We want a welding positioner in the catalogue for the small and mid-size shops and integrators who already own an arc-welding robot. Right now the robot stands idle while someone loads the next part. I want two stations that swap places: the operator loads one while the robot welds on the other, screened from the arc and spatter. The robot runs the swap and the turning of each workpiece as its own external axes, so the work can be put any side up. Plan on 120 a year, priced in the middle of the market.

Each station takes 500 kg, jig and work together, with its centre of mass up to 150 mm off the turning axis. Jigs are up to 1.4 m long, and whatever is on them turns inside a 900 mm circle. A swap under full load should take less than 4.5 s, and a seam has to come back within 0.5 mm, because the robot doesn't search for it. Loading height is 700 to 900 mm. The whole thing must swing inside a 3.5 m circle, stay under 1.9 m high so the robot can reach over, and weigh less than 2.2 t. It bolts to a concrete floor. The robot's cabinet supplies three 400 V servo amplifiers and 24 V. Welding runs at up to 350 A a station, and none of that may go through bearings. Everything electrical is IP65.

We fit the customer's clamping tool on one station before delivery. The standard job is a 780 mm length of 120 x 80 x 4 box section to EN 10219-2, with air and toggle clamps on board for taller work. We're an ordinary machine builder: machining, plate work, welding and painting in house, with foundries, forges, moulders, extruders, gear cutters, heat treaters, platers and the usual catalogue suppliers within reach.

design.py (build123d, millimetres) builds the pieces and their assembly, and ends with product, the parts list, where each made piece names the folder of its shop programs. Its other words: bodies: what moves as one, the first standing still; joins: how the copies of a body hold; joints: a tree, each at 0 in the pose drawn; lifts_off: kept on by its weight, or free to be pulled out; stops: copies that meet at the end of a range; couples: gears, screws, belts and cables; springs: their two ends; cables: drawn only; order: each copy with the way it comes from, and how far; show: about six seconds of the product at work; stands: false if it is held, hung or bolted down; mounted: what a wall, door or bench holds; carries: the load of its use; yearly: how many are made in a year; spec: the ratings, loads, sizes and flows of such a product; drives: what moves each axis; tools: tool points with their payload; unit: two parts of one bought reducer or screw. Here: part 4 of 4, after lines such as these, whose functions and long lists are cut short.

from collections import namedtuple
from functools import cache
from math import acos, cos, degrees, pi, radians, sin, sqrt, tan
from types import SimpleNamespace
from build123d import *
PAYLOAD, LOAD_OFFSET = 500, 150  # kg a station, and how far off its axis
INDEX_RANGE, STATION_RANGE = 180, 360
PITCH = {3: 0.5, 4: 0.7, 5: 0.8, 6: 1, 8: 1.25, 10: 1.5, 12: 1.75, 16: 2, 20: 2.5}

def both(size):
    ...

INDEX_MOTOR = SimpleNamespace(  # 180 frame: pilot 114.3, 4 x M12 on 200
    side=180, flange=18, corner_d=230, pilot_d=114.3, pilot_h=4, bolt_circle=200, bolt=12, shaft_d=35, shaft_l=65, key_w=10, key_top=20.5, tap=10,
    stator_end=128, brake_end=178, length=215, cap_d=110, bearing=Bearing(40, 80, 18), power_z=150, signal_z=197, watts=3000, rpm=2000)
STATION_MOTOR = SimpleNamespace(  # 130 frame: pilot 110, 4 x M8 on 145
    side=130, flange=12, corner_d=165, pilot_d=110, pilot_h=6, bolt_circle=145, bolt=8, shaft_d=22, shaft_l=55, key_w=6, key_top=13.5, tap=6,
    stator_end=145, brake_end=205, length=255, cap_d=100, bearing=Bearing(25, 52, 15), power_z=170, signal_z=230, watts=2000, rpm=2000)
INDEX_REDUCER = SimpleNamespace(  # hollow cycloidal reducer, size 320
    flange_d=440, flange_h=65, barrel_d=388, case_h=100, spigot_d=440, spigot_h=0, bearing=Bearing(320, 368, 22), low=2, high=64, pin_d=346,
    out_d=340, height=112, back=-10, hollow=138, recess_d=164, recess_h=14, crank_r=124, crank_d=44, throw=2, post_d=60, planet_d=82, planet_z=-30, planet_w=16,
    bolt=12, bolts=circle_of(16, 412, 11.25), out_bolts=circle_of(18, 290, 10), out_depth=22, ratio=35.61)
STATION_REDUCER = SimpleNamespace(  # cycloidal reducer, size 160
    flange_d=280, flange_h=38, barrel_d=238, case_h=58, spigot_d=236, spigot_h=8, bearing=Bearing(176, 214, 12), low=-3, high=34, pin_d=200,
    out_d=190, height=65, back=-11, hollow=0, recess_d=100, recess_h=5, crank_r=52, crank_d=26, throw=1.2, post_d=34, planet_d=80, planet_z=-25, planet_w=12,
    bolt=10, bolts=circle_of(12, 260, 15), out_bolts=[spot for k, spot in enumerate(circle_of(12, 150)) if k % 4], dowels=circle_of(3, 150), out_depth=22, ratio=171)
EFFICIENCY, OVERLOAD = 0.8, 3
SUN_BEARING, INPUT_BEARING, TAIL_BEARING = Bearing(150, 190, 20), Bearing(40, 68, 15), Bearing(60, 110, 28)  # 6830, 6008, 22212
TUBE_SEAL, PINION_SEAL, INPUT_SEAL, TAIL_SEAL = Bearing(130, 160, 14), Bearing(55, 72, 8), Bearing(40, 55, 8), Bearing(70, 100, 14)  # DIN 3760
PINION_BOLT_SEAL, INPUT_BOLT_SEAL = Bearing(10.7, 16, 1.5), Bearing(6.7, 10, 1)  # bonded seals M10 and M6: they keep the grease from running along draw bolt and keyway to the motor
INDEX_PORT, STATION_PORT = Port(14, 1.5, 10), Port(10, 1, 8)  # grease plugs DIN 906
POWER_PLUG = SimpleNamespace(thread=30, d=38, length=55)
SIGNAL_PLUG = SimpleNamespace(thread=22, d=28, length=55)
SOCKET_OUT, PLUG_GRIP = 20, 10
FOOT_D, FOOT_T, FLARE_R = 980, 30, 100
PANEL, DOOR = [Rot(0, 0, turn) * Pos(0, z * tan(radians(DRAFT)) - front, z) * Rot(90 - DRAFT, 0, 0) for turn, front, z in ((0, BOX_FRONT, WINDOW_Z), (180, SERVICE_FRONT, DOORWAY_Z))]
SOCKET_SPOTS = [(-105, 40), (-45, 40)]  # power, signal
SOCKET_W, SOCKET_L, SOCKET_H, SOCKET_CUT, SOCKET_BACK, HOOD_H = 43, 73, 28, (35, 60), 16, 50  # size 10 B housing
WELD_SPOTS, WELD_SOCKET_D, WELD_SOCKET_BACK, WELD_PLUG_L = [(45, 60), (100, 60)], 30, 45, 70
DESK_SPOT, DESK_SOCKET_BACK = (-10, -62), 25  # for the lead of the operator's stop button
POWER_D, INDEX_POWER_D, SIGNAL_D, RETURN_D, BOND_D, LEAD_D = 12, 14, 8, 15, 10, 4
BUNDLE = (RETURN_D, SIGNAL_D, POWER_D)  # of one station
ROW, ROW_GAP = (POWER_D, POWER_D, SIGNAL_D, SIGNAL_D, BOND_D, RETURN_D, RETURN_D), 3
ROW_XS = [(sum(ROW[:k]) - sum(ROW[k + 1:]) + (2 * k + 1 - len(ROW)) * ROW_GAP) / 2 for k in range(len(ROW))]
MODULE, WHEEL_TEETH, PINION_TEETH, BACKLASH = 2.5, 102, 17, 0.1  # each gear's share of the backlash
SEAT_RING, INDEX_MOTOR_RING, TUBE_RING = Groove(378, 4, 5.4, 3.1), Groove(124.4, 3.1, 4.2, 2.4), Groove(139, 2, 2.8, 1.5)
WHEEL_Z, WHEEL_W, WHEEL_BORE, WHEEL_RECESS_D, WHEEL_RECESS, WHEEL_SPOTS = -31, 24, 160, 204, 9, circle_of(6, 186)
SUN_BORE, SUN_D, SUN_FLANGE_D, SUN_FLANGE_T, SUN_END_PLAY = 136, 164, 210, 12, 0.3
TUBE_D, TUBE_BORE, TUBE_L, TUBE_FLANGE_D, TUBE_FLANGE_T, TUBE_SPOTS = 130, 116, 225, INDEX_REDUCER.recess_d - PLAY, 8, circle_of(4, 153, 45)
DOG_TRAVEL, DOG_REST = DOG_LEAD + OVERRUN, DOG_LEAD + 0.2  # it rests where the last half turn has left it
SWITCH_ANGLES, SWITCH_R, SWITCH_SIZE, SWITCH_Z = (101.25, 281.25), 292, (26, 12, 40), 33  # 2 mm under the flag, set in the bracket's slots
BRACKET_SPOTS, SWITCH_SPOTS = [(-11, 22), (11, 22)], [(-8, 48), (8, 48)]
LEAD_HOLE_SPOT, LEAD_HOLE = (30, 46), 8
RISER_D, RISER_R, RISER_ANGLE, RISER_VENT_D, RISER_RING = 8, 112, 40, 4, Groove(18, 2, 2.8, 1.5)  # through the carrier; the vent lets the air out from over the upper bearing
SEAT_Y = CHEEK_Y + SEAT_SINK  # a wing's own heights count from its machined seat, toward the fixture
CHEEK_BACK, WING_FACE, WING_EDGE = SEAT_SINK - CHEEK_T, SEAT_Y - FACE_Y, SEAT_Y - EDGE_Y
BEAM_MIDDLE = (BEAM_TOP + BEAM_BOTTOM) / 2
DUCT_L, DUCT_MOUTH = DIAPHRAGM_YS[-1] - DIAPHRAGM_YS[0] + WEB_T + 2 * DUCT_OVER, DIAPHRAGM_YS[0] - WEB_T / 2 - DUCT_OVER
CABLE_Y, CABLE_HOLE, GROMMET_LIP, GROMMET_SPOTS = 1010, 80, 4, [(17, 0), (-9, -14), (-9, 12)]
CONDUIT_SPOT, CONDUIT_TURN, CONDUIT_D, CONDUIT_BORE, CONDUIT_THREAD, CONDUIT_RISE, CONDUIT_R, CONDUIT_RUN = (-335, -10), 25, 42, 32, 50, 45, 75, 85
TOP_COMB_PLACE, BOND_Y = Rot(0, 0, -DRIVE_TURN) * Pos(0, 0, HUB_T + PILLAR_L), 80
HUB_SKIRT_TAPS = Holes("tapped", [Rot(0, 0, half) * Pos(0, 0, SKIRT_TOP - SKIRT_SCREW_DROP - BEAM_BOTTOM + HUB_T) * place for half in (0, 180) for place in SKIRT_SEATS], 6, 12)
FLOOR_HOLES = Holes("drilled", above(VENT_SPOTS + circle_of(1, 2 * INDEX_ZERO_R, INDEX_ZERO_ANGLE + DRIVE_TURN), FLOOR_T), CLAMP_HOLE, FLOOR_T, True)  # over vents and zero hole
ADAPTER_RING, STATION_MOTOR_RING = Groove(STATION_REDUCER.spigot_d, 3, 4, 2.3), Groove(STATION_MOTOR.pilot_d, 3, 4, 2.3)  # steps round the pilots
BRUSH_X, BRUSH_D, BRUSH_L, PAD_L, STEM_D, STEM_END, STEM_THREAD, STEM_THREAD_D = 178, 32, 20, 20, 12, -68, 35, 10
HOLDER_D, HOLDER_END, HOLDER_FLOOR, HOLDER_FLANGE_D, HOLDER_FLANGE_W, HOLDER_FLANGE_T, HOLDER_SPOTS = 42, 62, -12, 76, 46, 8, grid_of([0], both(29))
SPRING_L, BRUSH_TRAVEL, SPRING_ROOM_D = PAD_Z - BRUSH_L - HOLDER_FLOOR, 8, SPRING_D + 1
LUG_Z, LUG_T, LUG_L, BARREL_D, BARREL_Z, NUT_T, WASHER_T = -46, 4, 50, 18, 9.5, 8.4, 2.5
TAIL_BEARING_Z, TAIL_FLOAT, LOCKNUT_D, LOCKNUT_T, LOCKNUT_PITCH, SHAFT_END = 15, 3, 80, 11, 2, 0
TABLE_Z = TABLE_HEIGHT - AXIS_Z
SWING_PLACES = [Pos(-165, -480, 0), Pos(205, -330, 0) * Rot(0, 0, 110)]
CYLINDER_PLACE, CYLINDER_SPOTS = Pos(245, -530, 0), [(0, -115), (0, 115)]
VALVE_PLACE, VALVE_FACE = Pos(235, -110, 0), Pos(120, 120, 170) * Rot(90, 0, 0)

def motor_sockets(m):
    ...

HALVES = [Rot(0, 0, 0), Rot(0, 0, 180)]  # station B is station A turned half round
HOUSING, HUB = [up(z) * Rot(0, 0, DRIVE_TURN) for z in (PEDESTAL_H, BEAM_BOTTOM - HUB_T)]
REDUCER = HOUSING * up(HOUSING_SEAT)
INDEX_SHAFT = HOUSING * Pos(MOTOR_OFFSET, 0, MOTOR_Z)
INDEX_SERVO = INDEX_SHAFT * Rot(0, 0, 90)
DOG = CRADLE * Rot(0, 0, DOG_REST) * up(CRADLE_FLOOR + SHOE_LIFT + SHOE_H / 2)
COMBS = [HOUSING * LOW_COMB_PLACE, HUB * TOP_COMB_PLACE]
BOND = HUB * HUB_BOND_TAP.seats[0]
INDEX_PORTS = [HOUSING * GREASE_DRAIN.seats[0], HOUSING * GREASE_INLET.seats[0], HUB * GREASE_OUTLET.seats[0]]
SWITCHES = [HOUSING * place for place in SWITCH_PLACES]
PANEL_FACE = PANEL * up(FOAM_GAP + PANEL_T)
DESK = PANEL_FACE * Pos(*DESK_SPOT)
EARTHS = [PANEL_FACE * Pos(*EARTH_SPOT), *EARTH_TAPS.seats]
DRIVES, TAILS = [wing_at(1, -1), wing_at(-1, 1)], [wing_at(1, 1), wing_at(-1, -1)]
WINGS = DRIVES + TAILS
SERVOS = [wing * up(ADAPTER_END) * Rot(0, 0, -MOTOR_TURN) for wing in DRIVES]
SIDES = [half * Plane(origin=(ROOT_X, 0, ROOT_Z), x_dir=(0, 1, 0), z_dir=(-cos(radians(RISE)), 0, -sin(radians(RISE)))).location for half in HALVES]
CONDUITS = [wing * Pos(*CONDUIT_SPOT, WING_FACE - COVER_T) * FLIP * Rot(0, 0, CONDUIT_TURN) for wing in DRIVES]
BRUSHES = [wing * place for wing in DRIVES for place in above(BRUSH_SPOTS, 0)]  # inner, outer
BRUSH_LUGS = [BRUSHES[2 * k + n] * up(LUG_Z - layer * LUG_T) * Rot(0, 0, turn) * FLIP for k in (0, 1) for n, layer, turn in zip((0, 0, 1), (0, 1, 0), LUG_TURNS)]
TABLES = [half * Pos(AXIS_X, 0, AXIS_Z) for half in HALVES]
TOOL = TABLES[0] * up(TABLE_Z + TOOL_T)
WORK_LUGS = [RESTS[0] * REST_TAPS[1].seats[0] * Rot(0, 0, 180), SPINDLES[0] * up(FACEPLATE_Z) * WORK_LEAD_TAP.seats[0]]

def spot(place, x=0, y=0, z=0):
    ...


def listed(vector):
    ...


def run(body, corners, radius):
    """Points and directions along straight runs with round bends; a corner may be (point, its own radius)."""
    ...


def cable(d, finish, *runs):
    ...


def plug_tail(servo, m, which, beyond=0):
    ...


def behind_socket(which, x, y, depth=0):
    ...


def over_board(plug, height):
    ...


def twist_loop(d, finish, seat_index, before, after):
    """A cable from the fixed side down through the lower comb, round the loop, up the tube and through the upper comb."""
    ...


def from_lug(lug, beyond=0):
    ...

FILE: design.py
def station_cables(k):
    """Return, encoder and motor cable of one station: panel, twist loop, duct, wing; and the link between its brushes."""
    wing, conduit, half, (feed, link, outer) = DRIVES[k], CONDUITS[k], HALVES[k], BRUSH_LUGS[3 * k:3 * k + 3]
    starts = [lambda depth: spot(PANEL_FACE, *WELD_SPOTS[k], -WELD_SOCKET_BACK - depth),
              lambda depth: behind_socket(1, 0, (8, -6)[k], depth), lambda depth: behind_socket(0, (-8, 8)[k], 4, depth)]
    in_row, over_comb = [5 + k, 3 - k, k], [146, 128, 114]
    in_duct, in_wing, in_conduit = [(-12, 18), (-16, -2), (12, -18)], [(v, SEAT_Y - CABLE_Y + u) for u, v in GROMMET_SPOTS], [None, 8, -7]
    level, found = LUG_Z - BARREL_Z, []
    for n, (d, finish) in enumerate(zip(BUNDLE, ("black rubber", "#2f3a30 plastic", "black rubber"))):
        (across, high), (v, s) = in_duct[n], in_wing[n]
        turning = [spot(COMBS[1], ROW_XS[in_row[n]], 0, over_comb[n]), spot(half, across, 35 - DUCT_MOUTH, BEAM_MIDDLE + high), spot(half, across, s - SEAT_Y, BEAM_MIDDLE + high), spot(wing, -600, v, s)]
        if n == 0:
            turning += [spot(wing, -400, v, s), from_lug(feed, 50), from_lug(feed)]
        else:
            side, top = in_conduit[n], CONDUIT_RISE + CONDUIT_R
            turning += [spot(wing, -450, v, s), spot(conduit, 0, side, WING_FACE - s), (spot(conduit, 0, side, top), CONDUIT_R), spot(conduit, CONDUIT_R + CONDUIT_RUN + 20, side, top),
                        plug_tail(SERVOS[k], STATION_MOTOR, 2 - n, 40), plug_tail(SERVOS[k], STATION_MOTOR, 2 - n)]
        found.append(twist_loop(d, finish, in_row[n], [starts[n](0), starts[n](40)], turning))
    return found + [cable(RETURN_D, "black rubber", run("frame", [from_lug(link), from_lug(link, 72), spot(wing, 58, 112, level), from_lug(outer, 24), from_lug(outer)], 3.6 * RETURN_D))]


def bond_cable():
    n = ROW.index(BOND_D)
    return twist_loop(BOND_D, "green plastic", n, [spot(EARTHS[2], z=-25), spot(EARTHS[2], z=-110)], [spot(COMBS[1], ROW_XS[n], 0, 62), spot(COMBS[1], ROW_XS[n], BOND_Y, 62), spot(BOND, z=4.3)])


def index_cable(d, finish, which, y, lane):
    """Round the lower comb and along the wall."""
    tail = plug_tail(INDEX_SERVO, INDEX_MOTOR, which)
    return cable(d, finish, run("base", [behind_socket(which, 0, y), behind_socket(which, 0, y, 60), (lane, -120, tail.Z), (lane, tail.Y, tail.Z), tail], 3.5 * d))


def switch_lead(k, name):
    """It runs low over the housing, under the striker."""
    switch, (x, y), z, low = SWITCHES[k], LEAD_HOLE_SPOT, SWITCH_Z + 10, 16
    inside = [[spot(switch, x, y, -130), (-150, -160, 380), (-40, -250, 380), (20, -290, 380), (20, -290, 255)], [spot(switch, x, y, -200), (170, -200, 240)]][k]
    return cable(LEAD_D, "black rubber", run("base", [spot(switch, SWITCH_SIZE[0] / 2, -6, z), spot(switch, x, -6, z), spot(switch, x, -6, low), spot(switch, x, y, low), *inside,
                                                      over_board(name, (60, 80)[k]), over_board(name, 1)], 13))


def cabinet_lead(start, bend, lane, d):
    return cable(d, "black rubber", run("base", [start, bend, (lane, -455, FOOT_T + d + 10), (lane - 35, -505, FOOT_T + d / 2)], 3.5 * d))


# Supplies, all from the robot's cabinet, which holds the fuses, the three amplifiers and the stop relay:
#   400 V three-phase from amplifier 1, 10 A, 30 A peak: power socket, cable 4 x 2.5 + 2 x 1 mm2, index motor.
#   400 V three-phase from amplifiers 2 and 3, 6.5 A, 20 A peak each: power socket, cables 4 x 1.5 + 2 x 0.75 mm2, station motors.
#   24 V from each amplifier's brake relay, 1.3 A and twice 0.9 A: the pair in each motor cable, to the spring brakes.
#   5 V from each amplifier, 0.2 A: signal socket, screened cables 4 x 2 x 0.25 mm2 (supply, data, cell, thermal protector), absolute encoders; the board's 3.6 V cell keeps their count.
#   24 V control, 0.1 A: signal socket, junction board, both station switches, whose outputs go back to the cabinet.
#   Each motor's thermal protector reports to its amplifier through the encoder cable.
#   The emergency stop is on the operator's desk, 1.1 m high at the loading place and outside the frame's sweep; the desk belongs to the cell, like the cabinet, and is left out.
#   Its two opening contacts run through desk socket and board to the stop relay, which cuts the amplifiers' torque and drops the brakes; so does a pulled plug.
#   The light curtain for the loading place comes in the box; it stands in the cell, is wired to the robot's safety controller, and is left out too.
#   Welding return, 2 x 350 A: work, copper rest, lead 70 mm2, faceplate, ring, two brushes, cable 70 mm2, weld socket. A tool without a lead returns through the bare strips and hanger.
#   Earth: from the power socket to the panel's stud and on to the pedestal; from there a bond of 25 mm2 to the hub. The seven cables of the twist loop are rated for torsion.
#   Air for the tool, 6 bar: a hose is plugged to the hand valve while loading; two hoses run to each cylinder, and check valves hold the air while it turns.
CABLES = [
    *station_cables(0), *station_cables(1), bond_cable(),
    index_cable(INDEX_POWER_D, "black rubber", 0, -12, -225), index_cable(SIGNAL_D, "#2f3a30 plastic", 1, -20, -200),
    switch_lead(0, "switch A"), switch_lead(1, "switch B"),
    cable(7, "grey plastic", run("base", [behind_socket(1, 0, 21), behind_socket(1, 0, 21, 45), over_board("signal", 48), over_board("signal", 1)], 24)),
    cable(5, "yellow plastic", run("base", [spot(DESK, z=-DESK_SOCKET_BACK), spot(DESK, z=-DESK_SOCKET_BACK - 45), over_board("stop", 56), over_board("stop", 1)], 18)),
    cabinet_lead(spot(DESK, z=SOCKET_OUT + SIGNAL_PLUG.length - PLUG_GRIP), spot(DESK, z=SOCKET_OUT + SIGNAL_PLUG.length + 30), DESK_SPOT[0] - 30, SIGNAL_D),
    cable(4, "green plastic", run("base", [spot(EARTHS[0], z=-25), spot(EARTHS[0], z=-45), behind_socket(0, 0, -25, 29), behind_socket(0, 0, -25)], 15)),
    cable(4, "green plastic", run("base", [spot(EARTHS[0], 0, -3, -13), spot(EARTHS[0], 0, -22, -13), spot(EARTHS[0], 0, -22, -58), spot(EARTHS[1], z=-70), spot(EARTHS[1], z=-25)], 14)),
    *[cabinet_lead(spot(PANEL_FACE, x, y - SOCKET_L / 2 - 24, SOCKET_H + HOOD_H / 2), spot(PANEL_FACE, x, -110, SOCKET_H + HOOD_H / 2), x - 45, 18) for x, y in SOCKET_SPOTS],
    *[cabinet_lead(spot(PANEL_FACE, x, y, WELD_PLUG_L), spot(PANEL_FACE, x, y, WELD_PLUG_L + 75), x - 25, RETURN_D) for x, y in WELD_SPOTS],
    cable(RETURN_D, "black rubber", run("table A", [from_lug(WORK_LUGS[0]), from_lug(WORK_LUGS[0], 70), from_lug(WORK_LUGS[1], 80), from_lug(WORK_LUGS[1])], 3.6 * RETURN_D)),
    *[cable(10, "black rubber", run("table A", [spot(TOOL * SWING_PLACES[1], 0, -32, z), spot(TOOL * SWING_PLACES[1], 0, -85, z), spot(TOOL * VALVE_PLACE, 85, y, 60), spot(TOOL * VALVE_PLACE, 35, y, 60)], 32))
      for z, y in ((220, 12), (170, -12))],
    *[cable(8, "black rubber", run("table A", [spot(TOOL * VALVE_PLACE, 35, y, 25), spot(TOOL * VALVE_PLACE, out, y, 25), spot(TOOL * CYLINDER_PLACE, out - 8, end, 36), spot(TOOL * CYLINDER_PLACE, 28, end, 36)], 26))
      for y, out, end in ((-12, 64, 88), (12, 76, -88))],
    *[cable(8, "black rubber", run("table A", [spot(TOOL * VALVE_PLACE, -35, -22 + lane, 18), spot(TOOL * VALVE_PLACE, -62 - lane, -22 + lane, 18), spot(TOOL * VALVE_PLACE, -62 - lane, -150 + lane, 18),
                                               spot(TOOL * SWING_PLACES[0], 0, 220 + lane, 18), spot(TOOL * SWING_PLACES[0], 0, 80 + lane, z), spot(TOOL * SWING_PLACES[0], 0, 32, z)], 26))
      for lane, z in ((0, 170), (14, 220))],
]


# ================================================================ product
def one(name, k=0):
    return [f"{name}-{k + 1}"]


def some(name, count, k=0, skip=0):
    """The k-th batch of count copies."""
    return [f"{name}-{skip + k * count + n + 1}" for n in range(count)]


def ones(*names, k=0):
    return [copy for name in names for copy in one(name, k)]


def put(what, way=None, travel=0, **more):
    return {"put": what, **({"from": listed(Vector(way)), "travel": travel} if way is not None else {}), **more}


def toward(place, x=0, y=0, z=1):
    return spot(place, x, y, z) - place.position


def made(name, material, finish, **more):
    return {name: {"folder": name.lower().replace(" ", "_"), "material": material, "finish": finish, **more}}


def unit(label, parts):
    return {name: {"bought": label, "finish": finish, "material": material, "grams": grams, **({"threads": more[0]} if more else {})} for name, (finish, material, grams, *more) in parts.items()}


def standard(size, *names, finish="blackened steel"):
    return {name: {"bought": size, "finish": finish} for name in names}


def thread(male, d, pitch, start, end):
    return {"male": male, "d": d, "pitch": pitch, "from": listed(start), "to": listed(end)}


def female(d, spots, face, depth):
    return [thread(False, d, PITCH[d], (x, y, face), (x, y, face - depth)) for x, y in spots]


def servo(name, m, grams):
    label = f"AC servo motor {m.watts / 1000:g} kW {m.rpm} rpm 400 V, {m.side} frame, IP65, with 24 V brake, thermal protector and absolute encoder"
    sockets = [thread(True, plug.thread, 1.5, mouth.position, spot(mouth, z=-PLUG_GRIP - 4)) for plug, mouth in motor_sockets(m)]
    return unit(label, {
        f"{name} motor": ("#1c1c1e paint", "aluminium", grams[0], sockets), f"{name} stator": ("copper", "steel", grams[1]),
        f"{name} rotor": ("steel", "steel", grams[2], female(m.tap, [(0, 0)], m.shaft_l, 25)), f"{name} brake": ("blackened steel", "steel", grams[3]),
        f"{name} encoder": ("green plastic", "PC", 120), f"{name} motor bearing": ("steel", "steel", grams[4])})


def reducer(name, r, grams, threads, **more):
    return unit(f"{'hollow ' if r.hollow else ''}cycloidal reducer size {320 if r.hollow else 160}, {r.ratio} : 1", {
        f"{name} reducer case": ("#27384d paint", "steel", grams[0]), f"{name} carrier": ("steel", "steel", grams[1], female(12, r.out_bolts, r.height, r.out_depth) + threads),
        f"{name} main bearing": ("chrome", "steel", grams[2]), f"{name} main seal": ("black rubber", "rubber NBR", grams[3]),
        f"{name} cycloid disc": ("blackened steel", "steel", grams[4]), f"{name} crank": ("steel", "steel", grams[5]), **{key.replace("_", " "): value for key, value in more.items()}})


def rings(label, name, grams):
    return unit(label, {f"{name} outer ring": ("steel", "steel", round(0.55 * grams)), f"{name} inner ring": ("steel", "steel", round(0.45 * grams))})


def seal(name, size, grams):
    return unit(f"rotary shaft seal DIN 3760 {size.bore} x {size.outside} x {size.width}", {name: ("black rubber", "rubber NBR", grams)})


def ring_of(name, groove):
    return {name: {"bought": f"ORING {groove.bore}x{groove.cord}", "material": "rubber NBR", "finish": "black rubber"}}


YELLOW, BLACK, DARK, GREEN = "#e9b820 paint", "#232428 paint", "#2b2d29 paint", "#8fa36e paint"
S235, S355, C45, IRON, LAMINATE, NBR = "mild steel S235", "structural steel S355", "steel C45", "cast iron", "phenolic laminate", "rubber NBR"
PIECES = {
    **made("Pedestal", IRON, DARK), **made("Gear housing", IRON, DARK), **made("Motor adapter", IRON, BLACK), **made("Tail housing", IRON, BLACK),
    **made("Connector panel", S235, DARK), **made("Service door", S235, DARK), **made("Junction board", "FR4", "green plastic"), **made("Skirt", S235, DARK),
    **made("Centre wheel", "case-hardening steel 16MnCr5", "steel"), **made("Index pinion", "case-hardening steel 16MnCr5", "steel"),
    **{k: v for name in ("Cable tube", "Stop dog", "Tail cap") for k, v in made(name, C45, "blackened steel").items()}, **made("Stop cradle", S355, "blackened steel"),
    **made("Switch bracket", S235, "zinc steel"), **made("Switch cam", S235, "zinc steel"), **made("Comb pillar", S235, "zinc steel"),
    **made("Cable comb", "acetal (POM)", "black plastic"), **made("Comb jaw", "acetal (POM)", "black plastic"), **made("Work rest", "copper", "copper"),
    **{k: v for name in ("Hub", "Beam floor", "Beam deck", "Beam side", "Beam end", "Diaphragm", "Drive cheek", "Tail cheek", "Wing flange", "Wing front", "Drive tip", "Tail tip", "Striker", "Lifting boss")
       for k, v in made(name, S355, YELLOW).items()},
    **made("Cable duct", S235, YELLOW), **made("Hatch", S235, YELLOW),
    **{k: v for name in ("Wing cover", "Motor cover", "End cover", "Right brace", "Left brace", "Sill strip", "Apron") for k, v in made(name, S235, BLACK).items()},
    **{k: v for name in ("Wing gasket", "End gasket", "Hatch gasket") for k, v in made(name, "foam", "black rubber").items()},
    **made("Panel gasket", "foam", "black rubber"), **made("Door gasket", "foam", "black rubber"),
    **{k: v for name in ("Drive insulator", "Tail insulator", "Bolt collar", "Dowel bush", "Brush holder") for k, v in made(name, LAMINATE, "#5a4028 plastic").items()},
    **made("Faceplate", C45, "blackened steel"), **made("Return ring", "brass C260", "brass"), **made("Brush", "brass C360", "brass"), **made("Brush spring", "spring steel", "steel"),
    **made("Tail shaft", "alloy steel 42CrMo4", "steel"),
    **{k: v for name in ("Frame rail", "Cross tube", "Rail cap", "Table strip", "Drive hanger", "Tail hanger") for k, v in made(name, S235, "#34312d paint").items()},
    **made("Screen post", "aluminium 6063-T6", "aluminium"), **made("Screen rail", "aluminium 6063-T6", "aluminium"), **made("Screen pane", "aluminium 5052-H32", "#bcbcc0 paint"),
    **made("Corner block", "aluminium 6061-T6", BLACK),
    **made("Tool plate", S235, GREEN), **made("Saddle", S235, GREEN), **made("Upright", S235, GREEN), **made("Strap", S235, GREEN),
    **made("Bridge", S235, "#2e2722 paint"), **made("End shield", S235, DARK),
    **servo("Index", INDEX_MOTOR, (5400, 7600, 4700, 2900, 370)), **servo("Station", STATION_MOTOR, (3200, 4000, 2400, 1400, 130)),
    **reducer("Index", INDEX_REDUCER, (24000, 29000, 2800, 200, 5500, 1600), female(5, TUBE_SPOTS, INDEX_REDUCER.height - INDEX_REDUCER.recess_h, 12),
              Sun_gear=("steel", "steel", 5200, female(8, WHEEL_SPOTS, WHEEL_Z + WHEEL_W + SUN_FLANGE_T, SUN_FLANGE_T)),
              Carrier_bearing_outer_ring=("steel", "steel", 620), Carrier_bearing_inner_ring=("steel", "steel", 520)),
    **reducer("Station", STATION_REDUCER, (9300, 9500, 900, 80, 1700, 700), [], Input_gear=("steel", "steel", 730)),
    **rings("ball bearing 6830, 150 x 190 x 20", "Sun bearing", 1140), **rings("ball bearing 6008, 40 x 68 x 15", "Input bearing", 190),
    **rings("spherical roller bearing 22212, 60 x 110 x 28", "Tail bearing", 1150),
    **seal("Tube seal", TUBE_SEAL, 110), **seal("Pinion seal", PINION_SEAL, 22), **seal("Input seal", INPUT_SEAL, 14), **seal("Tail seal", TAIL_SEAL, 70),
    **{name: {"bought": f"bonded seal washer {size.bore} x {size.outside} x {size.width}, steel with NBR lip", "finish": "zinc steel", "material": "steel", "grams": grams}
       for name, size, grams in (("Pinion bolt seal", PINION_BOLT_SEAL, 1), ("Input bolt seal", INPUT_BOLT_SEAL, 0.3))},
    **ring_of("Housing O-ring", SEAT_RING), **ring_of("Tube O-ring", TUBE_RING), **ring_of("Index motor O-ring", INDEX_MOTOR_RING),
    **ring_of("Adapter O-ring", ADAPTER_RING), **ring_of("Station motor O-ring", STATION_MOTOR_RING), **ring_of("Riser O-ring", RISER_RING),
    "Circlip": {"bought": "circlip DIN 472 68 x 2.5", "finish": "blackened steel", "material": "spring steel", "grams": 19, "flexible": True},
    **unit("locknut KM12, M60 x 2, self-locking", {"Locknut": ("steel", "steel", 170, [thread(False, TAIL_BEARING.bore, LOCKNUT_PITCH, (0, 0, 0), (0, 0, LOCKNUT_T))])}),
    **unit("aluminium crash damper 38 x 72, 60 kN over 50 mm, 3000 J", {"Buffer": ("aluminium", "aluminium", 56)}),
    **unit("copper-graphite brush block 32 x 20, its back tinned", {"Brush pad": ("#6b4a3a paint", "copper", 90)}),
    **unit("silicone cap for a 34 mm counterbore", {"Screw cap": ("#8c2f22 plastic", "silicone", 8)}),
    **unit("push-on silicone edge lip for 3 mm sheet, 795 mm long", {"Apron lip": ("black rubber", "silicone", 180)}),
    **unit("hardened washer 13 x 30 x 3", {"Collar washer": ("blackened steel", "steel", 13.5)}),
    **unit("conical spring washer DIN 6796, 13 x 29", {"Spring washer": ("blackened steel", "spring steel", 12.4)}),
    **unit("large washer ISO 7093, 8.4 x 24", {"Comb washer": ("zinc steel", "steel", 6)}), **unit("large washer ISO 7093, 6.4 x 18", {"Holder washer": ("zinc steel", "steel", 2.8)}),
    **unit("toothed lock washer DIN 6798, 6.4 x 11", {"Toothed washer": ("zinc steel", "spring steel", 0.4)}),
    **unit("split cable entry grommet for an 80 mm hole, three cables, IP65", {"Grommet": ("black rubber", NBR, 40)}),
    **unit("rubber grommet for an 8 mm hole and a 4 mm lead", {"Lead grommet": ("black rubber", NBR, 0.7)}),
    **unit("rubber plug for a 9 mm hole", {name: ("black rubber", NBR, 1.1) for name in ("Cheek plug", "Floor plug")}),
    **unit("rubber end bush for a 76 x 3 tube", {"Duct bush": ("black rubber", NBR, 7)}), **unit("spacer ring 6.4 x 10 x 3.5", {"Panel spacer": ("zinc steel", "steel", 1.3)}),
    **{name: {"bought": "spacer washer 6.4 x 12 x 3", "finish": "zinc steel", "material": "steel", "grams": 1.9} for name in ("Cover washer", "End cover washer", "Hatch washer")},
    **{name: {"bought": f"screw plug DIN 906 M{port.d} x {port.pitch}", "finish": "zinc steel", "material": "steel", "grams": grams,
              "threads": [thread(True, port.d, port.pitch, (0, 0, 0), (0, 0, -port.length))]} for name, port, grams in (("Index grease plug", INDEX_PORT, 10), ("Station grease plug", STATION_PORT, 4))},
    **{name: {"bought": f"pull dowel ISO 8735 {size}", "finish": "steel", "material": "steel", "grams": grams} for size, grams, names in (
        ("12 x 40", 32, ("Hub dowel", "Hanger dowel", "Cradle dowel")), ("12 x 28", 22, ("Tail dowel", "Tool dowel")), ("16 x 40", 56, ("Drive dowel",))) for name in names},
    **unit("low-head cap screw DIN 7984 M12 x 40, 10.9", {"Flange screw": ("blackened steel", "steel", 45, [thread(True, 12, PITCH[12], (0, 0, -40), (0, 0, -10))])}),
    **unit("large washer ISO 7093, 17 x 50", {"Keeper washer": ("blackened steel", "steel", 41)}), **unit("conical spring washer DIN 6796, 10.5 x 23", {"Lug washer": ("zinc steel", "spring steel", 6.5)}),
    **unit("crimp lug 70 mm2, M10, sleeved", {"Cable lug": ("copper", "copper", 45)}),
    **unit("inductive safety switch 24 V PNP, 40 x 26 x 12, range 4 mm", {"Station switch": (
        "#e07a1f plastic", "PBT-GF30", 40, [thread(False, 4, PITCH[4], (x, 0, z), (x, -SWITCH_SIZE[1], z)) for x, z in SWITCH_SPOTS])}),
    **unit("divisible corrugated conduit NW 36 with split gland M50 x 1.5", {
        "Conduit": ("#2a2b2c plastic", "PA6", 190, [thread(True, CONDUIT_THREAD, 1.5, (0, 0, 0), (0, 0, -12))]),
        "Conduit nut": ("black plastic", "PA6", 12, [thread(False, CONDUIT_THREAD, 1.5, (0, 0, 0), (0, 0, 6))])}),
    **unit("keyed servo power plug, 6 poles 500 V 35 A", {"Power plug": ("#5d5a45 paint", "aluminium", 110, [thread(False, POWER_PLUG.thread, 1.5, (0, 0, 0), (0, 0, -PLUG_GRIP))])}),
    **unit("keyed encoder plug, 10 poles", {"Encoder plug": ("#77725a paint", "aluminium", 60, [thread(False, SIGNAL_PLUG.thread, 1.5, (0, 0, 0), (0, 0, -PLUG_GRIP))])}),
    **unit("modular heavy-duty connector size 10 B, 500 V 40 A, IP65, coded, with seal and locking levers", {"Cabinet socket": ("#55585a paint", "aluminium", 220), "Cabinet plug": ("#77786f paint", "aluminium", 280)}),
    **unit("insulated welding socket and plug 70 mm2, 400 A", {
        "Weld socket": ("brass", "brass", 170, [thread(True, WELD_SOCKET_D, 1.5, (0, 0, 0), (0, 0, -20))]), "Weld plug": ("black rubber", NBR, 160),
        "Weld socket nut": ("black plastic", "PA6", 8, [thread(False, WELD_SOCKET_D, 1.5, (0, 0, 0), (0, 0, 8))])}),
    **unit("keyed panel socket and plug, 4 poles 24 V 2 A, IP65", {
        "Desk socket": ("#55585a paint", "aluminium", 40, [thread(True, SIGNAL_PLUG.thread, 1.5, (0, 0, start), (0, 0, start - 14)) for start in (0, SOCKET_OUT)]),
        "Desk socket nut": ("black plastic", "PA6", 4, [thread(False, SIGNAL_PLUG.thread, 1.5, (0, 0, 0), (0, 0, 8))]),
        "Desk plug": ("#55585a paint", "aluminium", 60, [thread(False, SIGNAL_PLUG.thread, 1.5, (0, 0, 0), (0, 0, -PLUG_GRIP))])}),
    **unit("pneumatic swing clamp, bore 50", {"Swing clamp": ("aluminium", "aluminium", 2600), "Swing gland": ("#22303a paint", "aluminium", 100), "Swing arm": ("#4b4d52 paint", "steel", 1500)}),
    **unit("pneumatic cylinder 40 x 100 with foot", {"Air cylinder": (BLACK, "aluminium", 1400)}),
    **unit("rotary hand valve 4/3 with plug nipple, on a manifold with pilot check valves", {
        "Valve block": ("#1d1a20 paint", "aluminium", 2800), "Hand valve": ("brass", "brass", 2400), "Valve lever": ("#2a2b2c plastic", "bakelite", 55)}),
    **unit("upright toggle clamp with two levers", {"Press clamp": ("#c8901c paint", "steel", 3800), "Press pivot": ("blackened steel", "steel", 16), "Press knob": ("#a3201b plastic", "bakelite", 15)}),
    **unit("push-pull toggle clamp", {"Push clamp": ("#c8901c paint", "steel", 1500), "Push knob": ("#a3201b plastic", "bakelite", 15)}),
    "Workpiece": {"bought": "box section 120 x 80 x 4, the customer's", "finish": "#6b574a paint", "material": "steel", "grams": 9100, "prop": True},
    **standard("ISO4026 M20x30", "Levelling screw"), **standard("ISO4026 M20x20", "Lifting plug", finish=YELLOW), **standard("ISO7380 M4x12", "Switch screw"),
    **standard("ISO7380 M3x6", "Board screw", finish="zinc steel"), **standard("ISO7380 M6x12", "Bond screw", finish="zinc steel"), **standard("ISO7380 M6x12", "Skirt screw", "Cover screw", "End cover screw", "Apron screw"),
    **standard("ISO7380 M6x12", "Hatch screw", finish=YELLOW), **standard("ISO7380 M6x16", "Panel screw"), **standard("ISO7380 M6x25", "Earth stud", "Sill screw", finish="zinc steel"),
    **standard("ISO7380 M8x12", "Ear screw", "Brace screw", finish="zinc steel"),
    **standard("ISO4762 M4x8", "Socket screw"), **standard("ISO4762 M6x40", "Jaw screw"), **standard("ISO4762 M8x200", "Comb screw"), **standard("ISO4762 M5x16", "Tube screw"),
    **standard("ISO4762 M6x12", "Bracket screw", "Cam screw"), **standard("ISO4762 M6x20", "Tail cap screw"), **standard("ISO4762 M6x25", "Holder screw"),
    **standard("ISO4762 M6x70", "Input draw bolt"),
    **standard("ISO4762 M8x16", "Stand screw", "Clamp screw"), **standard("ISO4762 M8x25", "Wheel screw", "Station motor screw", "Ring screw", "Post screw", "Screen rail screw", "Rest screw"),
    **standard("ISO4762 M8x50", "Mullion screw"), **standard("ISO4762 M10x20", "Lug screw", finish="zinc steel"), **standard("ISO4762 M10x35", "Tail housing screw"),
    **standard("ISO4762 M10x65", "Pinion draw bolt"), **standard("ISO4762 M10x70", "Station reducer screw"), **standard("ISO4762 M12x25", "Tool screw"),
    **standard("ISO4762 M12x35", "Index motor screw"), **standard("ISO4762 M12x45", "Hub screw"), **standard("ISO4762 M12x85", "Index reducer screw"),
    **standard("ISO4762 M12x150", "Strap screw"), **standard("ISO4762 M16x60", "Cradle screw"), **standard("ISO4762 M16x45", "Hanger screw"), **standard("ISO4762 M16x50", "Housing screw"),
    **standard("ISO4032 M6", "Earth nut", finish="zinc steel"), **standard("ISO4032 M10", "Lug nut", finish="brass"),
    **standard("STANDOFF M3x12", "Standoff", finish="zinc steel"), **standard("ISO7089 M6", "Jaw washer", finish="zinc steel"),
}
PIECES["Brush"]["threads"] = [thread(True, STEM_THREAD_D, PITCH[STEM_THREAD_D], (0, 0, STEM_END), (0, 0, STEM_END + STEM_THREAD - 3))]
PIECES["Tail shaft"]["threads"] = [thread(True, TAIL_BEARING.bore, LOCKNUT_PITCH, (0, 0, SHAFT_END), (0, 0, TAIL_BEARING_Z))]

X, Y, Z = Vector(1, 0, 0), Vector(0, 1, 0), Vector(0, 0, 1)
NAMES, WAYS = "AB", [Y, -Y]  # each station's axis, from its drive to its tailstock


def servo_parts(name, k=0):
    return ones(f"{name} motor", f"{name} stator", f"{name} brake", f"{name} encoder", k=k) + some(f"{name} motor bearing", 2, k)


def reducer_fixed(name, k=0):
    return ones(f"{name} reducer case", f"{name} main seal", k=k) + some(f"{name} main bearing", 2, k)


def reducer_output(name, k=0):
    return one(f"{name} carrier", k) + some(f"{name} cycloid disc", 2, k) + some(f"{name} crank", 3, k)


def wing_plates(w):
    kind = "Drive" if w < 2 else "Tail"
    return one(f"{kind} cheek", w % 2), some("Wing flange", 2, w), one("Wing front", w), one(f"{kind} tip", w % 2)


def collared(name, k, tail=False):
    return some(name, 6, k, 18) if tail else some(name, 9, k)


def frame_pieces(k):
    return some("Frame rail", 2, k), some("Cross tube", 2, k), some("Rail cap", 4, k), some("Table strip", 2, k), one("Drive hanger", k), one("Tail hanger", k)


COLLAR_PARTS = ("Bolt collar", "Collar washer", "Spring washer", "Flange screw")
TABLE_COUNTS = {"Ring screw": 6, "Dowel bush": 3, "Drive dowel": 3, "Hanger screw": 6, "Hanger dowel": 2, "Keeper washer": 2, "Screw cap": 6}


def table_body(k):
    return [*reducer_output("Station", k), *ones("Drive insulator", "Faceplate", "Return ring", "Tail shaft", "Locknut", "Tail bearing inner ring", "Tail insulator", "Tail dowel", k=k),
            *[copy for name, count in TABLE_COUNTS.items() for copy in some(name, count, k)], *[copy for batch in frame_pieces(k) for copy in batch],
            *[copy for name in COLLAR_PARTS for tail in (False, True) for copy in collared(name, k, tail)]]


def brush_lugs(n):
    """Two on an inner brush, one on an outer."""
    return some("Cable lug", 1, skip=3 * (n // 2) + 2) if n % 2 else some("Cable lug", 2, skip=3 * (n // 2))


def comb_body(k):
    return ones("Cable comb", "Comb jaw", k=k) + [copy for name in ("Jaw washer", "Jaw screw", "Comb pillar", "Comb washer", "Comb screw") for copy in some(name, 2, k)]


BRUSH_NAMES = [f"{place} brush {name}" for name in NAMES for place in ("inner", "outer")]
TOOL_COUNTS = {"Tool screw": 8, "Tool dowel": 2, "Work rest": 2, "Rest screw": 4, "Lug screw": 2, "Saddle": 2, "Swing clamp": 2, "Swing gland": 2, "Swing arm": 2, "Stand screw": 18, "Clamp screw": 4,
               "Press pivot": 4, "Press knob": 2, "Strap": 2, "Strap screw": 4}
TOOL_BODY = [*ones("Tool plate", "Upright", "Bridge", "End shield", "Air cylinder", "Valve block", "Hand valve", "Valve lever", "Press clamp", "Push clamp", "Push knob", "Workpiece"),
             *some("Cable lug", 2, 3), *some("Lug washer", 2, 2), *[copy for name, count in TOOL_COUNTS.items() for copy in some(name, count)]]
FRAME_COUNTS = {
    "Cable tube": 1, "Tube O-ring": 1, "Tube screw": 4, "Carrier bearing outer ring": 1, "Hub": 1, "Hub screw": 18, "Hub dowel": 1, "Striker": 1, "Riser O-ring": 1, "Switch cam": 1,
    "Cam screw": 2, "Skirt": 2, "Skirt screw": 8, "Bond screw": 1, "Floor plug": 5, "Lifting boss": 4, "Lifting plug": 4, "Beam floor": 1, "Beam deck": 1, "Beam side": 2, "Beam end": 2, "Diaphragm": 6, "Cable duct": 2,
    "Grommet": 2, "Drive cheek": 2, "Tail cheek": 2, "Wing flange": 8, "Wing front": 4, "Drive tip": 2, "Tail tip": 2, "Wing gasket": 2, "Motor cover": 2, "Wing cover": 2,
    "Cover screw": 32, "End gasket": 2, "End cover": 2, "End cover screw": 12, "Hatch gasket": 1, "Hatch": 1, "Hatch screw": 6, "Conduit": 2, "Conduit nut": 2, "Motor adapter": 2,
    "Input seal": 2, "Input bearing outer ring": 2, "Circlip": 2, "Adapter O-ring": 2, "Station reducer screw": 24, "Station motor O-ring": 2, "Station motor screw": 8,
    "Power plug": 2, "Encoder plug": 2, "Brush holder": 4, "Holder washer": 8, "Holder screw": 8, "Brush spring": 4, "Tail housing": 2, "Tail housing screw": 12,
    "Tail seal": 2, "Tail bearing outer ring": 2, "Tail cap": 2, "Tail cap screw": 8, "Corner block": 4, "Screen post": 3, "Screen rail": 2, "Screen pane": 2, "Post screw": 4,
    "Screen rail screw": 4, "Mullion screw": 2, "Right brace": 2, "Left brace": 2, "Ear screw": 8, "Brace screw": 8, "Cover washer": 16, "End cover washer": 12, "Hatch washer": 6,
    "Cheek plug": 8, "Duct bush": 4, "Station grease plug": 4, "Sill strip": 1, "Sill screw": 4, "Apron": 2, "Apron lip": 2, "Apron screw": 8}
BODIES = {
    "base": one("Pedestal"),
    "frame": [*reducer_output("Index"), *comb_body(1), *one("Index grease plug", 2), *one("Toothed washer", 3), *[copy for name, count in FRAME_COUNTS.items() for copy in some(name, count)],
              *[copy for k in (0, 1) for copy in reducer_fixed("Station", k) + servo_parts("Station", k)]],
    "table A": table_body(0) + TOOL_BODY,
    "table B": table_body(1),
    "centre gear": ones("Sun gear", "Centre wheel", "Sun bearing inner ring", "Carrier bearing inner ring") + some("Wheel screw", 6),
    "index rotor": ones("Index rotor", "Index pinion", "Pinion bolt seal", "Pinion draw bolt"),
    **{f"rotor {NAMES[k]}": ones("Station rotor", "Input gear", "Input bolt seal", "Input draw bolt", "Input bearing inner ring", k=k) for k in (0, 1)},
    **{name: ones("Brush", "Brush pad", "Lug washer", "Lug nut", k=n) + one("Lug nut", n + 4) + brush_lugs(n) for n, name in enumerate(BRUSH_NAMES)},
    "stop dog": some("Stop dog", 2) + one("Buffer"),
}


def joined(kind, firsts, seconds):
    return [[a, b, kind] for a in firsts for b in seconds]

# All welds are MAG fillets. The H frame and the fixture frames are stress relieved at 580 C, and then machined in one piece on a boring mill;
# Screws go in with thread locker. Cap screws are of class 12.9; the flange screws take only 70 N m, which puts 59 MPa on the laminate collars.
JOINS = [*joined("weld", one("Hub"), one("Beam floor")), *joined("weld", ones("Beam floor", "Beam deck"), some("Diaphragm", 6) + some("Beam end", 2) + some("Beam side", 2)),
         *joined("weld", some("Beam side", 2), some("Beam end", 2)), *joined("press", one("Connector panel"), some("Standoff", 4)),
         *joined("press", one("Gear housing"), ones("Tube seal", "Pinion seal") + some("Lead grommet", 2)), *joined("press", one("Sun gear"), one("Sun bearing inner ring")),
         *joined("glue", some("Stop dog", 2), one("Buffer")), *joined("press", one("Gear housing"), some("Cradle dowel", 2)), *joined("press", one("Hub"), one("Hub dowel")),
         *joined("weld", one("Hub"), one("Striker")), *joined("weld", one("Beam deck"), some("Lifting boss", 4)), *joined("press", one("Beam floor"), some("Floor plug", 5)),
         *joined("press", one("Table strip"), some("Tool dowel", 2)), *[join for n in range(4) for join in joined("solder", one("Brush", n), one("Brush pad", n))]]
for w in range(4):
    cheek_plate, flanges, front, tip = wing_plates(w)
    JOINS += [*joined("weld", flanges, cheek_plate + front + tip), *joined("weld", tip, cheek_plate + front), *joined("weld", one("Beam side", w % 2), cheek_plate + flanges + front)]
for k in (0, 1):
    rails, crosses, caps, strips, drive_hanger, tail_hanger = frame_pieces(k)
    JOINS += [*joined("weld", one("Cable duct", k), some("Diaphragm", 3, k)), *joined("weld", rails, crosses), *joined("weld", crosses[:1], drive_hanger), *joined("weld", crosses[1:], tail_hanger),
              *[join for n in (0, 1) for join in joined("weld", rails[n:n + 1], caps[2 * n:2 * n + 2] + strips[n:n + 1])],
              *joined("weld", one("Diaphragm", 3 * k), some("Beam side", 2)),
              *joined("press", one("Motor adapter", k), one("Input seal", k)), *joined("press", one("Input gear", k), one("Input bearing inner ring", k)),
              *joined("press", one("Tail housing", k), one("Tail seal", k)), *joined("press", one("Tail shaft", k), one("Tail bearing inner ring", k)),
              *joined("press", one("Faceplate", k), some("Hanger dowel", 2, k)), *joined("press", one("Cable duct", k), some("Duct bush", 2, k)),
              *joined("press", one("Tail cheek", k), some("Cheek plug", 4, k)), *joined("glue", one("Apron", k), one("Apron lip", k)), *joined("weld", one("Diaphragm", 3 * k + 1), some("Lifting boss", 2, k)),
              *joined("press", one("Faceplate", k), some("Dowel bush", 3, k)), *joined("press", one("Station carrier", k), some("Drive dowel", 3, k)),
              *joined("press", tail_hanger, one("Tail dowel", k)), *[[screw, cap, "press"] for screw, cap in zip(collared("Flange screw", k, True), some("Screw cap", 6, k))]]


def group(name, *steps):
    return {"group": name, "steps": list(steps)}


def each(names, places, travel):
    return [put([name], toward(place), travel) for name, place in zip(names, places)]


def h_frame_steps():
    steps = [put(one("Beam floor")), put(one("Hub"), -Z, 60)]
    for k in (0, 1):
        steps += [group(f"ribs {k + 1}", put(one("Cable duct", k)), *[put([name], WAYS[k], DUCT_L + 60) for name in some("Diaphragm", 3, k)[::-1]]), put([f"@ribs {k + 1}"], Z, 300)]
    steps += [put(some("Beam end", 2), Z, 300), put(one("Beam deck"), Z, 60), put(some("Lifting boss", 4), Z, 60), *[put(one("Beam side", k), -toward(SIDES[k]), 60) for k in (0, 1)]]
    for w, wing in enumerate(WINGS):
        cheek_plate, flanges, front, tip = wing_plates(w)
        steps += [group(f"wing {w + 1}", put(cheek_plate), put(flanges, -toward(wing), 60), put(tip, toward(wing, 1, 0, 0), 60), put(front, -toward(wing), 60)),
                  put([f"@wing {w + 1}"], toward(wing, 1, 0, 0), 80)]
    return steps + [put(ones("Striker", "Switch cam"), -Z, 60), put(some("Cam screw", 2), -Z, 70)]


def comb_steps(k, way, travel):
    return [group(f"comb {k + 1}", put(one("Cable comb", k)), put(one("Comb jaw", k), -Y, 30), put(some("Jaw washer", 2, k), -Y, 20), put(some("Jaw screw", 2, k), -Y, 60)),
            put(some("Comb pillar", 2, k), way, travel), put([f"@comb {k + 1}"], way, travel), put(some("Comb washer", 2, k), way, travel), put(some("Comb screw", 2, k), way, travel + 100)]


def brush_steps(n, way, outward):
    """The inner brush goes in through the wing's window; the outer one's lug comes through the notch in the tip."""
    lugs = [put([lug], path=[listed(-way * 27), listed(outward * 80)]) if n % 2 else put([lug], -way, 160) for lug in brush_lugs(n)]
    return [group(BRUSH_NAMES[n], put(one("Brush holder", n)), put(one("Brush spring", n), way, 90),
                  group(f"plunger {n + 1}", put(one("Brush", n)), put(one("Brush pad", n), way, 20)), put([f"@plunger {n + 1}"], way, 140), put(one("Lug nut", n), -way, 35)),
            put([f"@{BRUSH_NAMES[n]}"], -way, 120 if n % 2 else 280), put(some("Holder washer", 2, n), -way, 180), put(some("Holder screw", 2, n), -way, 180),
            *lugs, put(one("Lug washer", n), -way, 160), put(one("Lug nut", n + 4), -way, 160)]


def station_steps(k):
    name, way = NAMES[k], WAYS[k]
    rails, crosses, caps, strips, drive_hanger, tail_hanger = frame_pieces(k)
    outward, across, plug_way = toward(DRIVES[k], 1, 0, 0), toward(TABLES[k], 1, 0, 0), toward(SERVOS[k], 1, 0, 0)
    return [
        put(one("Grommet", k), outward, 30), put(one("Duct bush", 2 * k), path=[listed(way * 120), listed(Z * 200)]), put(one("Duct bush", 2 * k + 1), -way, 200),
        put(some("Cheek plug", 4, k), -way, 20),
        group(f"adapter {name}", put(one("Motor adapter", k)), put(one("Input seal", k), way, 70), put(ones("Input bearing outer ring", "Input bearing inner ring", k=k), way, 60),
              put(one("Circlip", k), way, 50), put(one("Adapter O-ring", k), way, 20), put(one("Station motor O-ring", k), -way, 20),
              put(some("Station grease plug", 2, k), -way, 100)),
        put([f"@adapter {name}"], way, 140),
        # The dowels are pressed into the loose reducer, with an anvil on the carrier's back between the planets.
        group(f"reducer {name}", put(reducer_fixed("Station", k) + reducer_output("Station", k)), put(some("Drive dowel", 3, k), way, 30)),
        put([f"@reducer {name}"], way, 60), put(some("Station reducer screw", 12, k), way, 130),
        group(f"motor {name}", put(servo_parts("Station", k) + one("Station rotor", k)), put(one("Input gear", k), way, 60), put(one("Input bolt seal", k), way, 20), put(one("Input draw bolt", k), way, 80)),
        put([f"@motor {name}"], -way, 230), put(some("Station motor screw", 4, k), -way, 40),
        put(one("Drive insulator", k), way, 30),
        group(f"faceplate {name}", put(one("Faceplate", k)), put(some("Dowel bush", 3, k), way, 40), put(one("Return ring", k), -way, 30), put(some("Ring screw", 6, k), -way, 50)),
        put([f"@faceplate {name}"], way, 50), *[put(collared(part, k), way, 60) for part in COLLAR_PARTS],
        *brush_steps(2 * k, way, outward), *brush_steps(2 * k + 1, way, outward),
        group(f"tailstock {name}", put(one("Tail housing", k)), put(one("Tail seal", k), -way, 30), put(one("Tail shaft", k), -way, 100),
              put(ones("Tail bearing outer ring", "Tail bearing inner ring", k=k), way, 80), put(one("Locknut", k), way, 50), put(one("Tail cap", k), way, 50), put(some("Tail cap screw", 4, k), way, 30)),
        put([f"@tailstock {name}"], -way, 60), put(some("Tail housing screw", 6, k), -way, 140), put(one("Tail insulator", k), -way, 20),
        group(f"fixture frame {name}", put(rails[:1]), put(crosses, across, 60), put(rails[1:], across, 60), put(drive_hanger, -way, 50), put(tail_hanger, way, 50),
              put(caps[::2], -way, 30), put(caps[1::2], way, 30), put(strips, Z, 30)),
        put([f"@fixture frame {name}"], Z, 560), *[put(some(part, count, k), way, 60) for part, count in (("Hanger dowel", 2), ("Keeper washer", 2), ("Hanger screw", 6))],
        put(one("Tail dowel", k), -way, 40), *[put(collared(part, k, True), -way, 60) for part in COLLAR_PARTS], put(some("Screw cap", 6, k), -way, 20),
        put(one("End gasket", k), -way, 40), put(some("End cover washer", 6, k), -way, 20),
        group(f"cover {name}", put(one("Motor cover", k)), put(one("Conduit", k), -way, 30), put(one("Conduit nut", k), way, 30)),
        put([f"@cover {name}"], -way, 220), put(one("End cover", k), -way, 60), put(some("Cover screw", 8, k) + some("End cover screw", 6, k), -way, 30),
        put(ones("Power plug", "Encoder plug", k=k), plug_way, 20),
        put(one("Wing gasket", k), way, 40), put(some("Cover washer", 8, k), way, 20), put(one("Wing cover", k), way, 40), put(some("Cover screw", 8, k + 2), way, 30)]


OUT = toward(PANEL)
ORDER = [
    put(one("Pedestal")), put(some("Levelling screw", 4), Z, 40),
    *[step for k in (1, 2) for step in (put(one("Earth stud", k), toward(EARTHS[k]), 30),
                                        *[put(one(name, k), path=[listed(toward(EARTHS[k], z=-80)), listed(Y * 330), listed(Z * 450)]) for name in ("Toothed washer", "Earth nut")])],
    group("index drive",
          put(one("Gear housing")), put(one("Tube seal"), Z, 130), put(one("Housing O-ring"), Z, 20),
          put(ones("Pinion seal", "Index motor O-ring"), -Z, 40), *each(some("Index grease plug", 2), INDEX_PORTS, 20),
          # The sun comes loose with its reducer. It stands on the anvil while its bearing is pressed on by the inner ring; its upper journal is a push fit.
          group("centre gear", put(one("Sun gear")), put(one("Centre wheel"), -Z, 60), put(some("Wheel screw", 6), -Z, 50),
                put(ones("Sun bearing outer ring", "Sun bearing inner ring"), -Z, 30)),
          put(["@centre gear"], Z, 110),
          group("index reducer", put(reducer_fixed("Index") + reducer_output("Index") + ones("Carrier bearing outer ring", "Carrier bearing inner ring")),
                put(one("Tube O-ring"), Z, 30), put(one("Cable tube"), Z, 250), put(some("Tube screw", 4), Z, 40)),
          put(["@index reducer"], Z, 150), put(some("Index reducer screw", 16), Z, 130),
          group("index servo", put(servo_parts("Index") + one("Index rotor")), put(one("Index pinion"), Z, 70), put(one("Pinion bolt seal"), Z, 20), put(one("Pinion draw bolt"), Z, 80)),
          put(["@index servo"], -Z, 140), put(some("Index motor screw", 4), -Z, 50), *comb_steps(0, -Z, 120)),
    put(["@index drive"], Z, 420), put(some("Housing screw", 13), Z, 130), put(ones("Power plug", "Encoder plug", k=2), -X, 20),
    put(one("Stop cradle"), Z, 130), put(some("Cradle dowel", 2), Z, 100), put(some("Cradle screw", 3), Z, 130),
    group("dog", put(one("Buffer")), put(one("Stop dog"), toward(DOG, 0, 1, 0), 20), put(one("Stop dog", 1), toward(DOG, 0, -1, 0), 20)), put(["@dog"], Z, 100),
    *[step for k in (0, 1) for step in (
        group(f"switch {NAMES[k]}", put(one("Switch bracket", k)), put(one("Station switch", k), toward(SWITCHES[k], 0, -1, 0), 20), put(some("Switch screw", 2, k), toward(SWITCHES[k], 0, 1, 0), 20)),
        put([f"@switch {NAMES[k]}"], Z, 130))],
    put(some("Bracket screw", 4) + some("Lead grommet", 2) + one("Riser O-ring"), Z, 70),
    group("H frame", *h_frame_steps()), put(["@H frame"], Z, 100), put(one("Hub dowel") + some("Hub screw", 18), Z, 340),
    *[put([name], path=[listed(Z * 30), listed(Vector(-place.position.X, -place.position.Y) / 2), listed(Z * 280)]) for name, place in zip(some("Floor plug", 5), FLOOR_HOLES.seats)],
    put(one("Index grease plug", 2) + one("Toothed washer", 3), Z, 300), put(one("Bond screw"), Z, 300), *comb_steps(1, Z, 300), put(some("Lifting plug", 4), Z, 30),
    put(one("Skirt"), X, 330), put(one("Skirt", 1), -X, 330), *each(some("Skirt screw", 8), [HUB * place for place in HUB_SKIRT_TAPS.seats], 20),
    *station_steps(0), *station_steps(1),
    put(one("Hatch gasket"), Z, 20), put(some("Hatch washer", 6), Z, 20), put(one("Hatch"), Z, 20), put(some("Hatch screw", 6), Z, 20),
    group("panel", put(one("Connector panel")), put(some("Standoff", 4), OUT, 20), put(some("Cabinet socket", 2) + some("Weld socket", 2) + ones("Desk socket", "Earth stud"), OUT, 60),
          put(some("Socket screw", 8), OUT, 40), put(one("Toothed washer"), -OUT, 60), put(some("Weld socket nut", 2) + ones("Desk socket nut", "Earth nut"), -OUT, 60),
          put(one("Junction board"), -OUT, 50), put(some("Board screw", 4), -OUT, 20)),
    put(one("Panel gasket"), OUT, 20), put(some("Panel spacer", 8), OUT, 20), put(["@panel"], OUT, 70), put(some("Panel screw", 8), OUT, 30), put(some("Cabinet plug", 2) + some("Weld plug", 2) + one("Desk plug"), OUT, 40),
    *[put(batch, toward(DOOR), 30) for batch in (one("Door gasket"), some("Panel spacer", 8, 1), one("Service door"), some("Panel screw", 8, 1))],
    group("screen",
          put(one("Screen rail")), put(one("Screen post", 2), Z, 40), put(one("Mullion screw"), -Z, 60), put(some("Screen pane", 2), Z, 700), put(one("Screen rail", 1), Z, 40), put(one("Mullion screw", 1), Z, 60),
          *[step for k in (0, 1) for step in (
              group(f"post {k + 1}", put(one("Screen post", k)), put(one("Corner block", 2 * k), -Z, 20), put(one("Corner block", 2 * k + 1), Z, 20),
                    put(one("Post screw", 2 * k), -Z, 80), put(one("Post screw", 2 * k + 1), Z, 80)),
              put([f"@post {k + 1}"], -WAYS[k], 40), put(some("Screen rail screw", 2, k), -WAYS[k], 70),
              put(ones("Right brace", "Left brace", k=k), -WAYS[k], 60), put(some("Ear screw", 4, k), -WAYS[k], 20))]),
    put(["@screen"], Z, 40), put(some("Brace screw", 8), Z, 20),
    put(one("Sill strip"), X, 30), put(some("Sill screw", 4), X, 40),
    put(some("Apron", 2), -Z, 30), put(some("Apron lip", 2), -Z, 20), *[put(some("Apron screw", 4, k), path=[listed(-Z * 30), listed(side * 450)]) for k, side in enumerate((-X, X))],
    group("tool plate", put(one("Tool plate")), put(some("Work rest", 2), Z, 20), put(some("Rest screw", 4), -Z, 40)),
    put(["@tool plate"], Z, 400), put(some("Tool dowel", 2), Z, 40), put(some("Tool screw", 8), Z, 30),
    *[put(one(name, first + n), toward(lug), 30) for n, lug in enumerate(WORK_LUGS) for name, first in (("Cable lug", 6), ("Lug washer", 4), ("Lug screw", 0))],
    put(some("Saddle", 2) + ones("Upright", "End shield", "Air cylinder"), Z, 60), *[put(ones("Swing clamp", "Swing gland", "Swing arm", k=k), Z, 60) for k in (0, 1)],
    put(ones("Valve block", "Hand valve", "Valve lever"), Z, 60), put(one("Bridge"), Z, 60), put(some("Stand screw", 18), Z, 560),
    put(one("Press clamp") + some("Press pivot", 4) + some("Press knob", 2), Z, 40), put(ones("Push clamp", "Push knob"), Z, 40), put(some("Clamp screw", 4), Z, 30),
    put(one("Workpiece"), Z, 560), put(some("Strap", 2), Z, 500), put(some("Strap screw", 4), Z, 620),
]

INDEX_RATIO = INDEX_REDUCER.ratio * WHEEL_TEETH / PINION_TEETH


def drive(joint, by, m, ratio):
    rated = m.watts / (m.rpm * pi / 30) * ratio * EFFICIENCY
    return {"joint": joint, "by": by, "rated": rated // 10 * 10, "peak": OVERLOAD * rated // 100 * 100, "speed": m.rpm * 6 // ratio, "brake": True}


def hinge(name, on, moves, place, axis, reach=None):
    return {"name": name, "type": "hinge", "on": on, "moves": moves, "at": listed(place.position), "axis": listed(axis), **({"range": list(both(reach))} if reach else {})}


product = {
    "name": "H-type three-axis servo welding positioner",
    "yearly": 120,
    "pieces": PIECES,
    "bodies": BODIES,
    "joins": JOINS,
    "joints": [
        hinge("index", "base", "frame", REDUCER, Z, INDEX_RANGE),
        *[hinge(f"station {NAMES[k]}", "frame", f"table {NAMES[k]}", DRIVES[k], WAYS[k], STATION_RANGE) for k in (0, 1)],
        hinge("centre gear", "base", "centre gear", HOUSING, Z), hinge("index rotor", "base", "index rotor", INDEX_SHAFT, Z),
        *[hinge(f"rotor {NAMES[k]}", "frame", f"rotor {NAMES[k]}", SERVOS[k], WAYS[k]) for k in (0, 1)],
        *[{"name": name, "type": "slide", "on": "frame", "moves": name, "at": listed(BRUSHES[n].position), "axis": listed(WAYS[n // 2]), "range": [-BRUSH_TRAVEL, 0]}
          for n, name in enumerate(BRUSH_NAMES)],
        {**hinge("stop dog", "base", "stop dog", Pos(0, 0, DOG.position.Z), Z), "range": [end - DOG_REST for end in both(DOG_TRAVEL)], "lifts_off": True}],
    "stops": [*[{"joint": "stop dog", "at": at - DOG_REST, "between": [shoe, "Stop cradle-1"]} for at, shoe in zip((DOG_TRAVEL, -DOG_TRAVEL), some("Stop dog", 2))],
              *[{"joint": name, "at": at, "between": pair} for n, name in enumerate(BRUSH_NAMES)
                for at, pair in ((0, one("Brush pad", n) + one("Return ring", n // 2)), (-BRUSH_TRAVEL, ones("Brush", "Brush holder", k=n)))]],
    "springs": [{"copy": f"Brush spring-{n + 1}", "from": ["frame", listed(spot(BRUSHES[n], z=HOLDER_FLOOR))], "to": [name, listed(spot(BRUSHES[n], z=HOLDER_FLOOR + SPRING_L))]}
                for n, name in enumerate(BRUSH_NAMES)],
    "couples": [
        {"follows": "centre gear", "drive": "index", "ratio": INDEX_REDUCER.ratio, "between": ["Sun gear-1", "Index crank-1"], "unit": True},
        {"follows": "index rotor", "drive": "centre gear", "ratio": -WHEEL_TEETH / PINION_TEETH, "between": ["Index pinion-1", "Centre wheel-1"]},
        *[{"follows": f"rotor {NAMES[k]}", "drive": f"station {NAMES[k]}", "ratio": STATION_REDUCER.ratio, "between": one("Input gear", k) + one("Station crank", 3 * k), "unit": True} for k in (0, 1)]],
    "drives": [drive("index", ones("Index stator", "Index rotor"), INDEX_MOTOR, INDEX_RATIO),
               *[drive(f"station {NAMES[k]}", ones("Station stator", "Station rotor", k=k), STATION_MOTOR, STATION_REDUCER.ratio) for k in (0, 1)]],
    "tools": [{"on": f"Faceplate-{k + 1}", "at": listed(spot(TABLES[k], sqrt(LOAD_OFFSET ** 2 - TABLE_Z ** 2), 0, TABLE_Z)), "payload_kg": PAYLOAD} for k in (0, 1)],
    "cables": CABLES,
    "order": ORDER,
    "show": [{"move": {"station A": 90, "station B": -45}, "seconds": 1.6}, {"move": {"station A": -90, "station B": 45}, "seconds": 2.9},
             {"move": {"station A": 0, "station B": 0}, "seconds": 1.6}, {"move": {"index": 180}, "seconds": 3.8}, {"move": {"station B": 180, "station A": 60}, "seconds": 2.9}],
    "carries": [{"on": some("Table strip", 2, k), "newtons": round(PAYLOAD * 9.81)} for k in (0, 1)],
    "stands": False,
    "mounted": ["Pedestal-1"],
    "spec": {"grams": 1900000, "volts": 400, "watts": INDEX_MOTOR.watts + 2 * STATION_MOTOR.watts, "ip": 65},
}
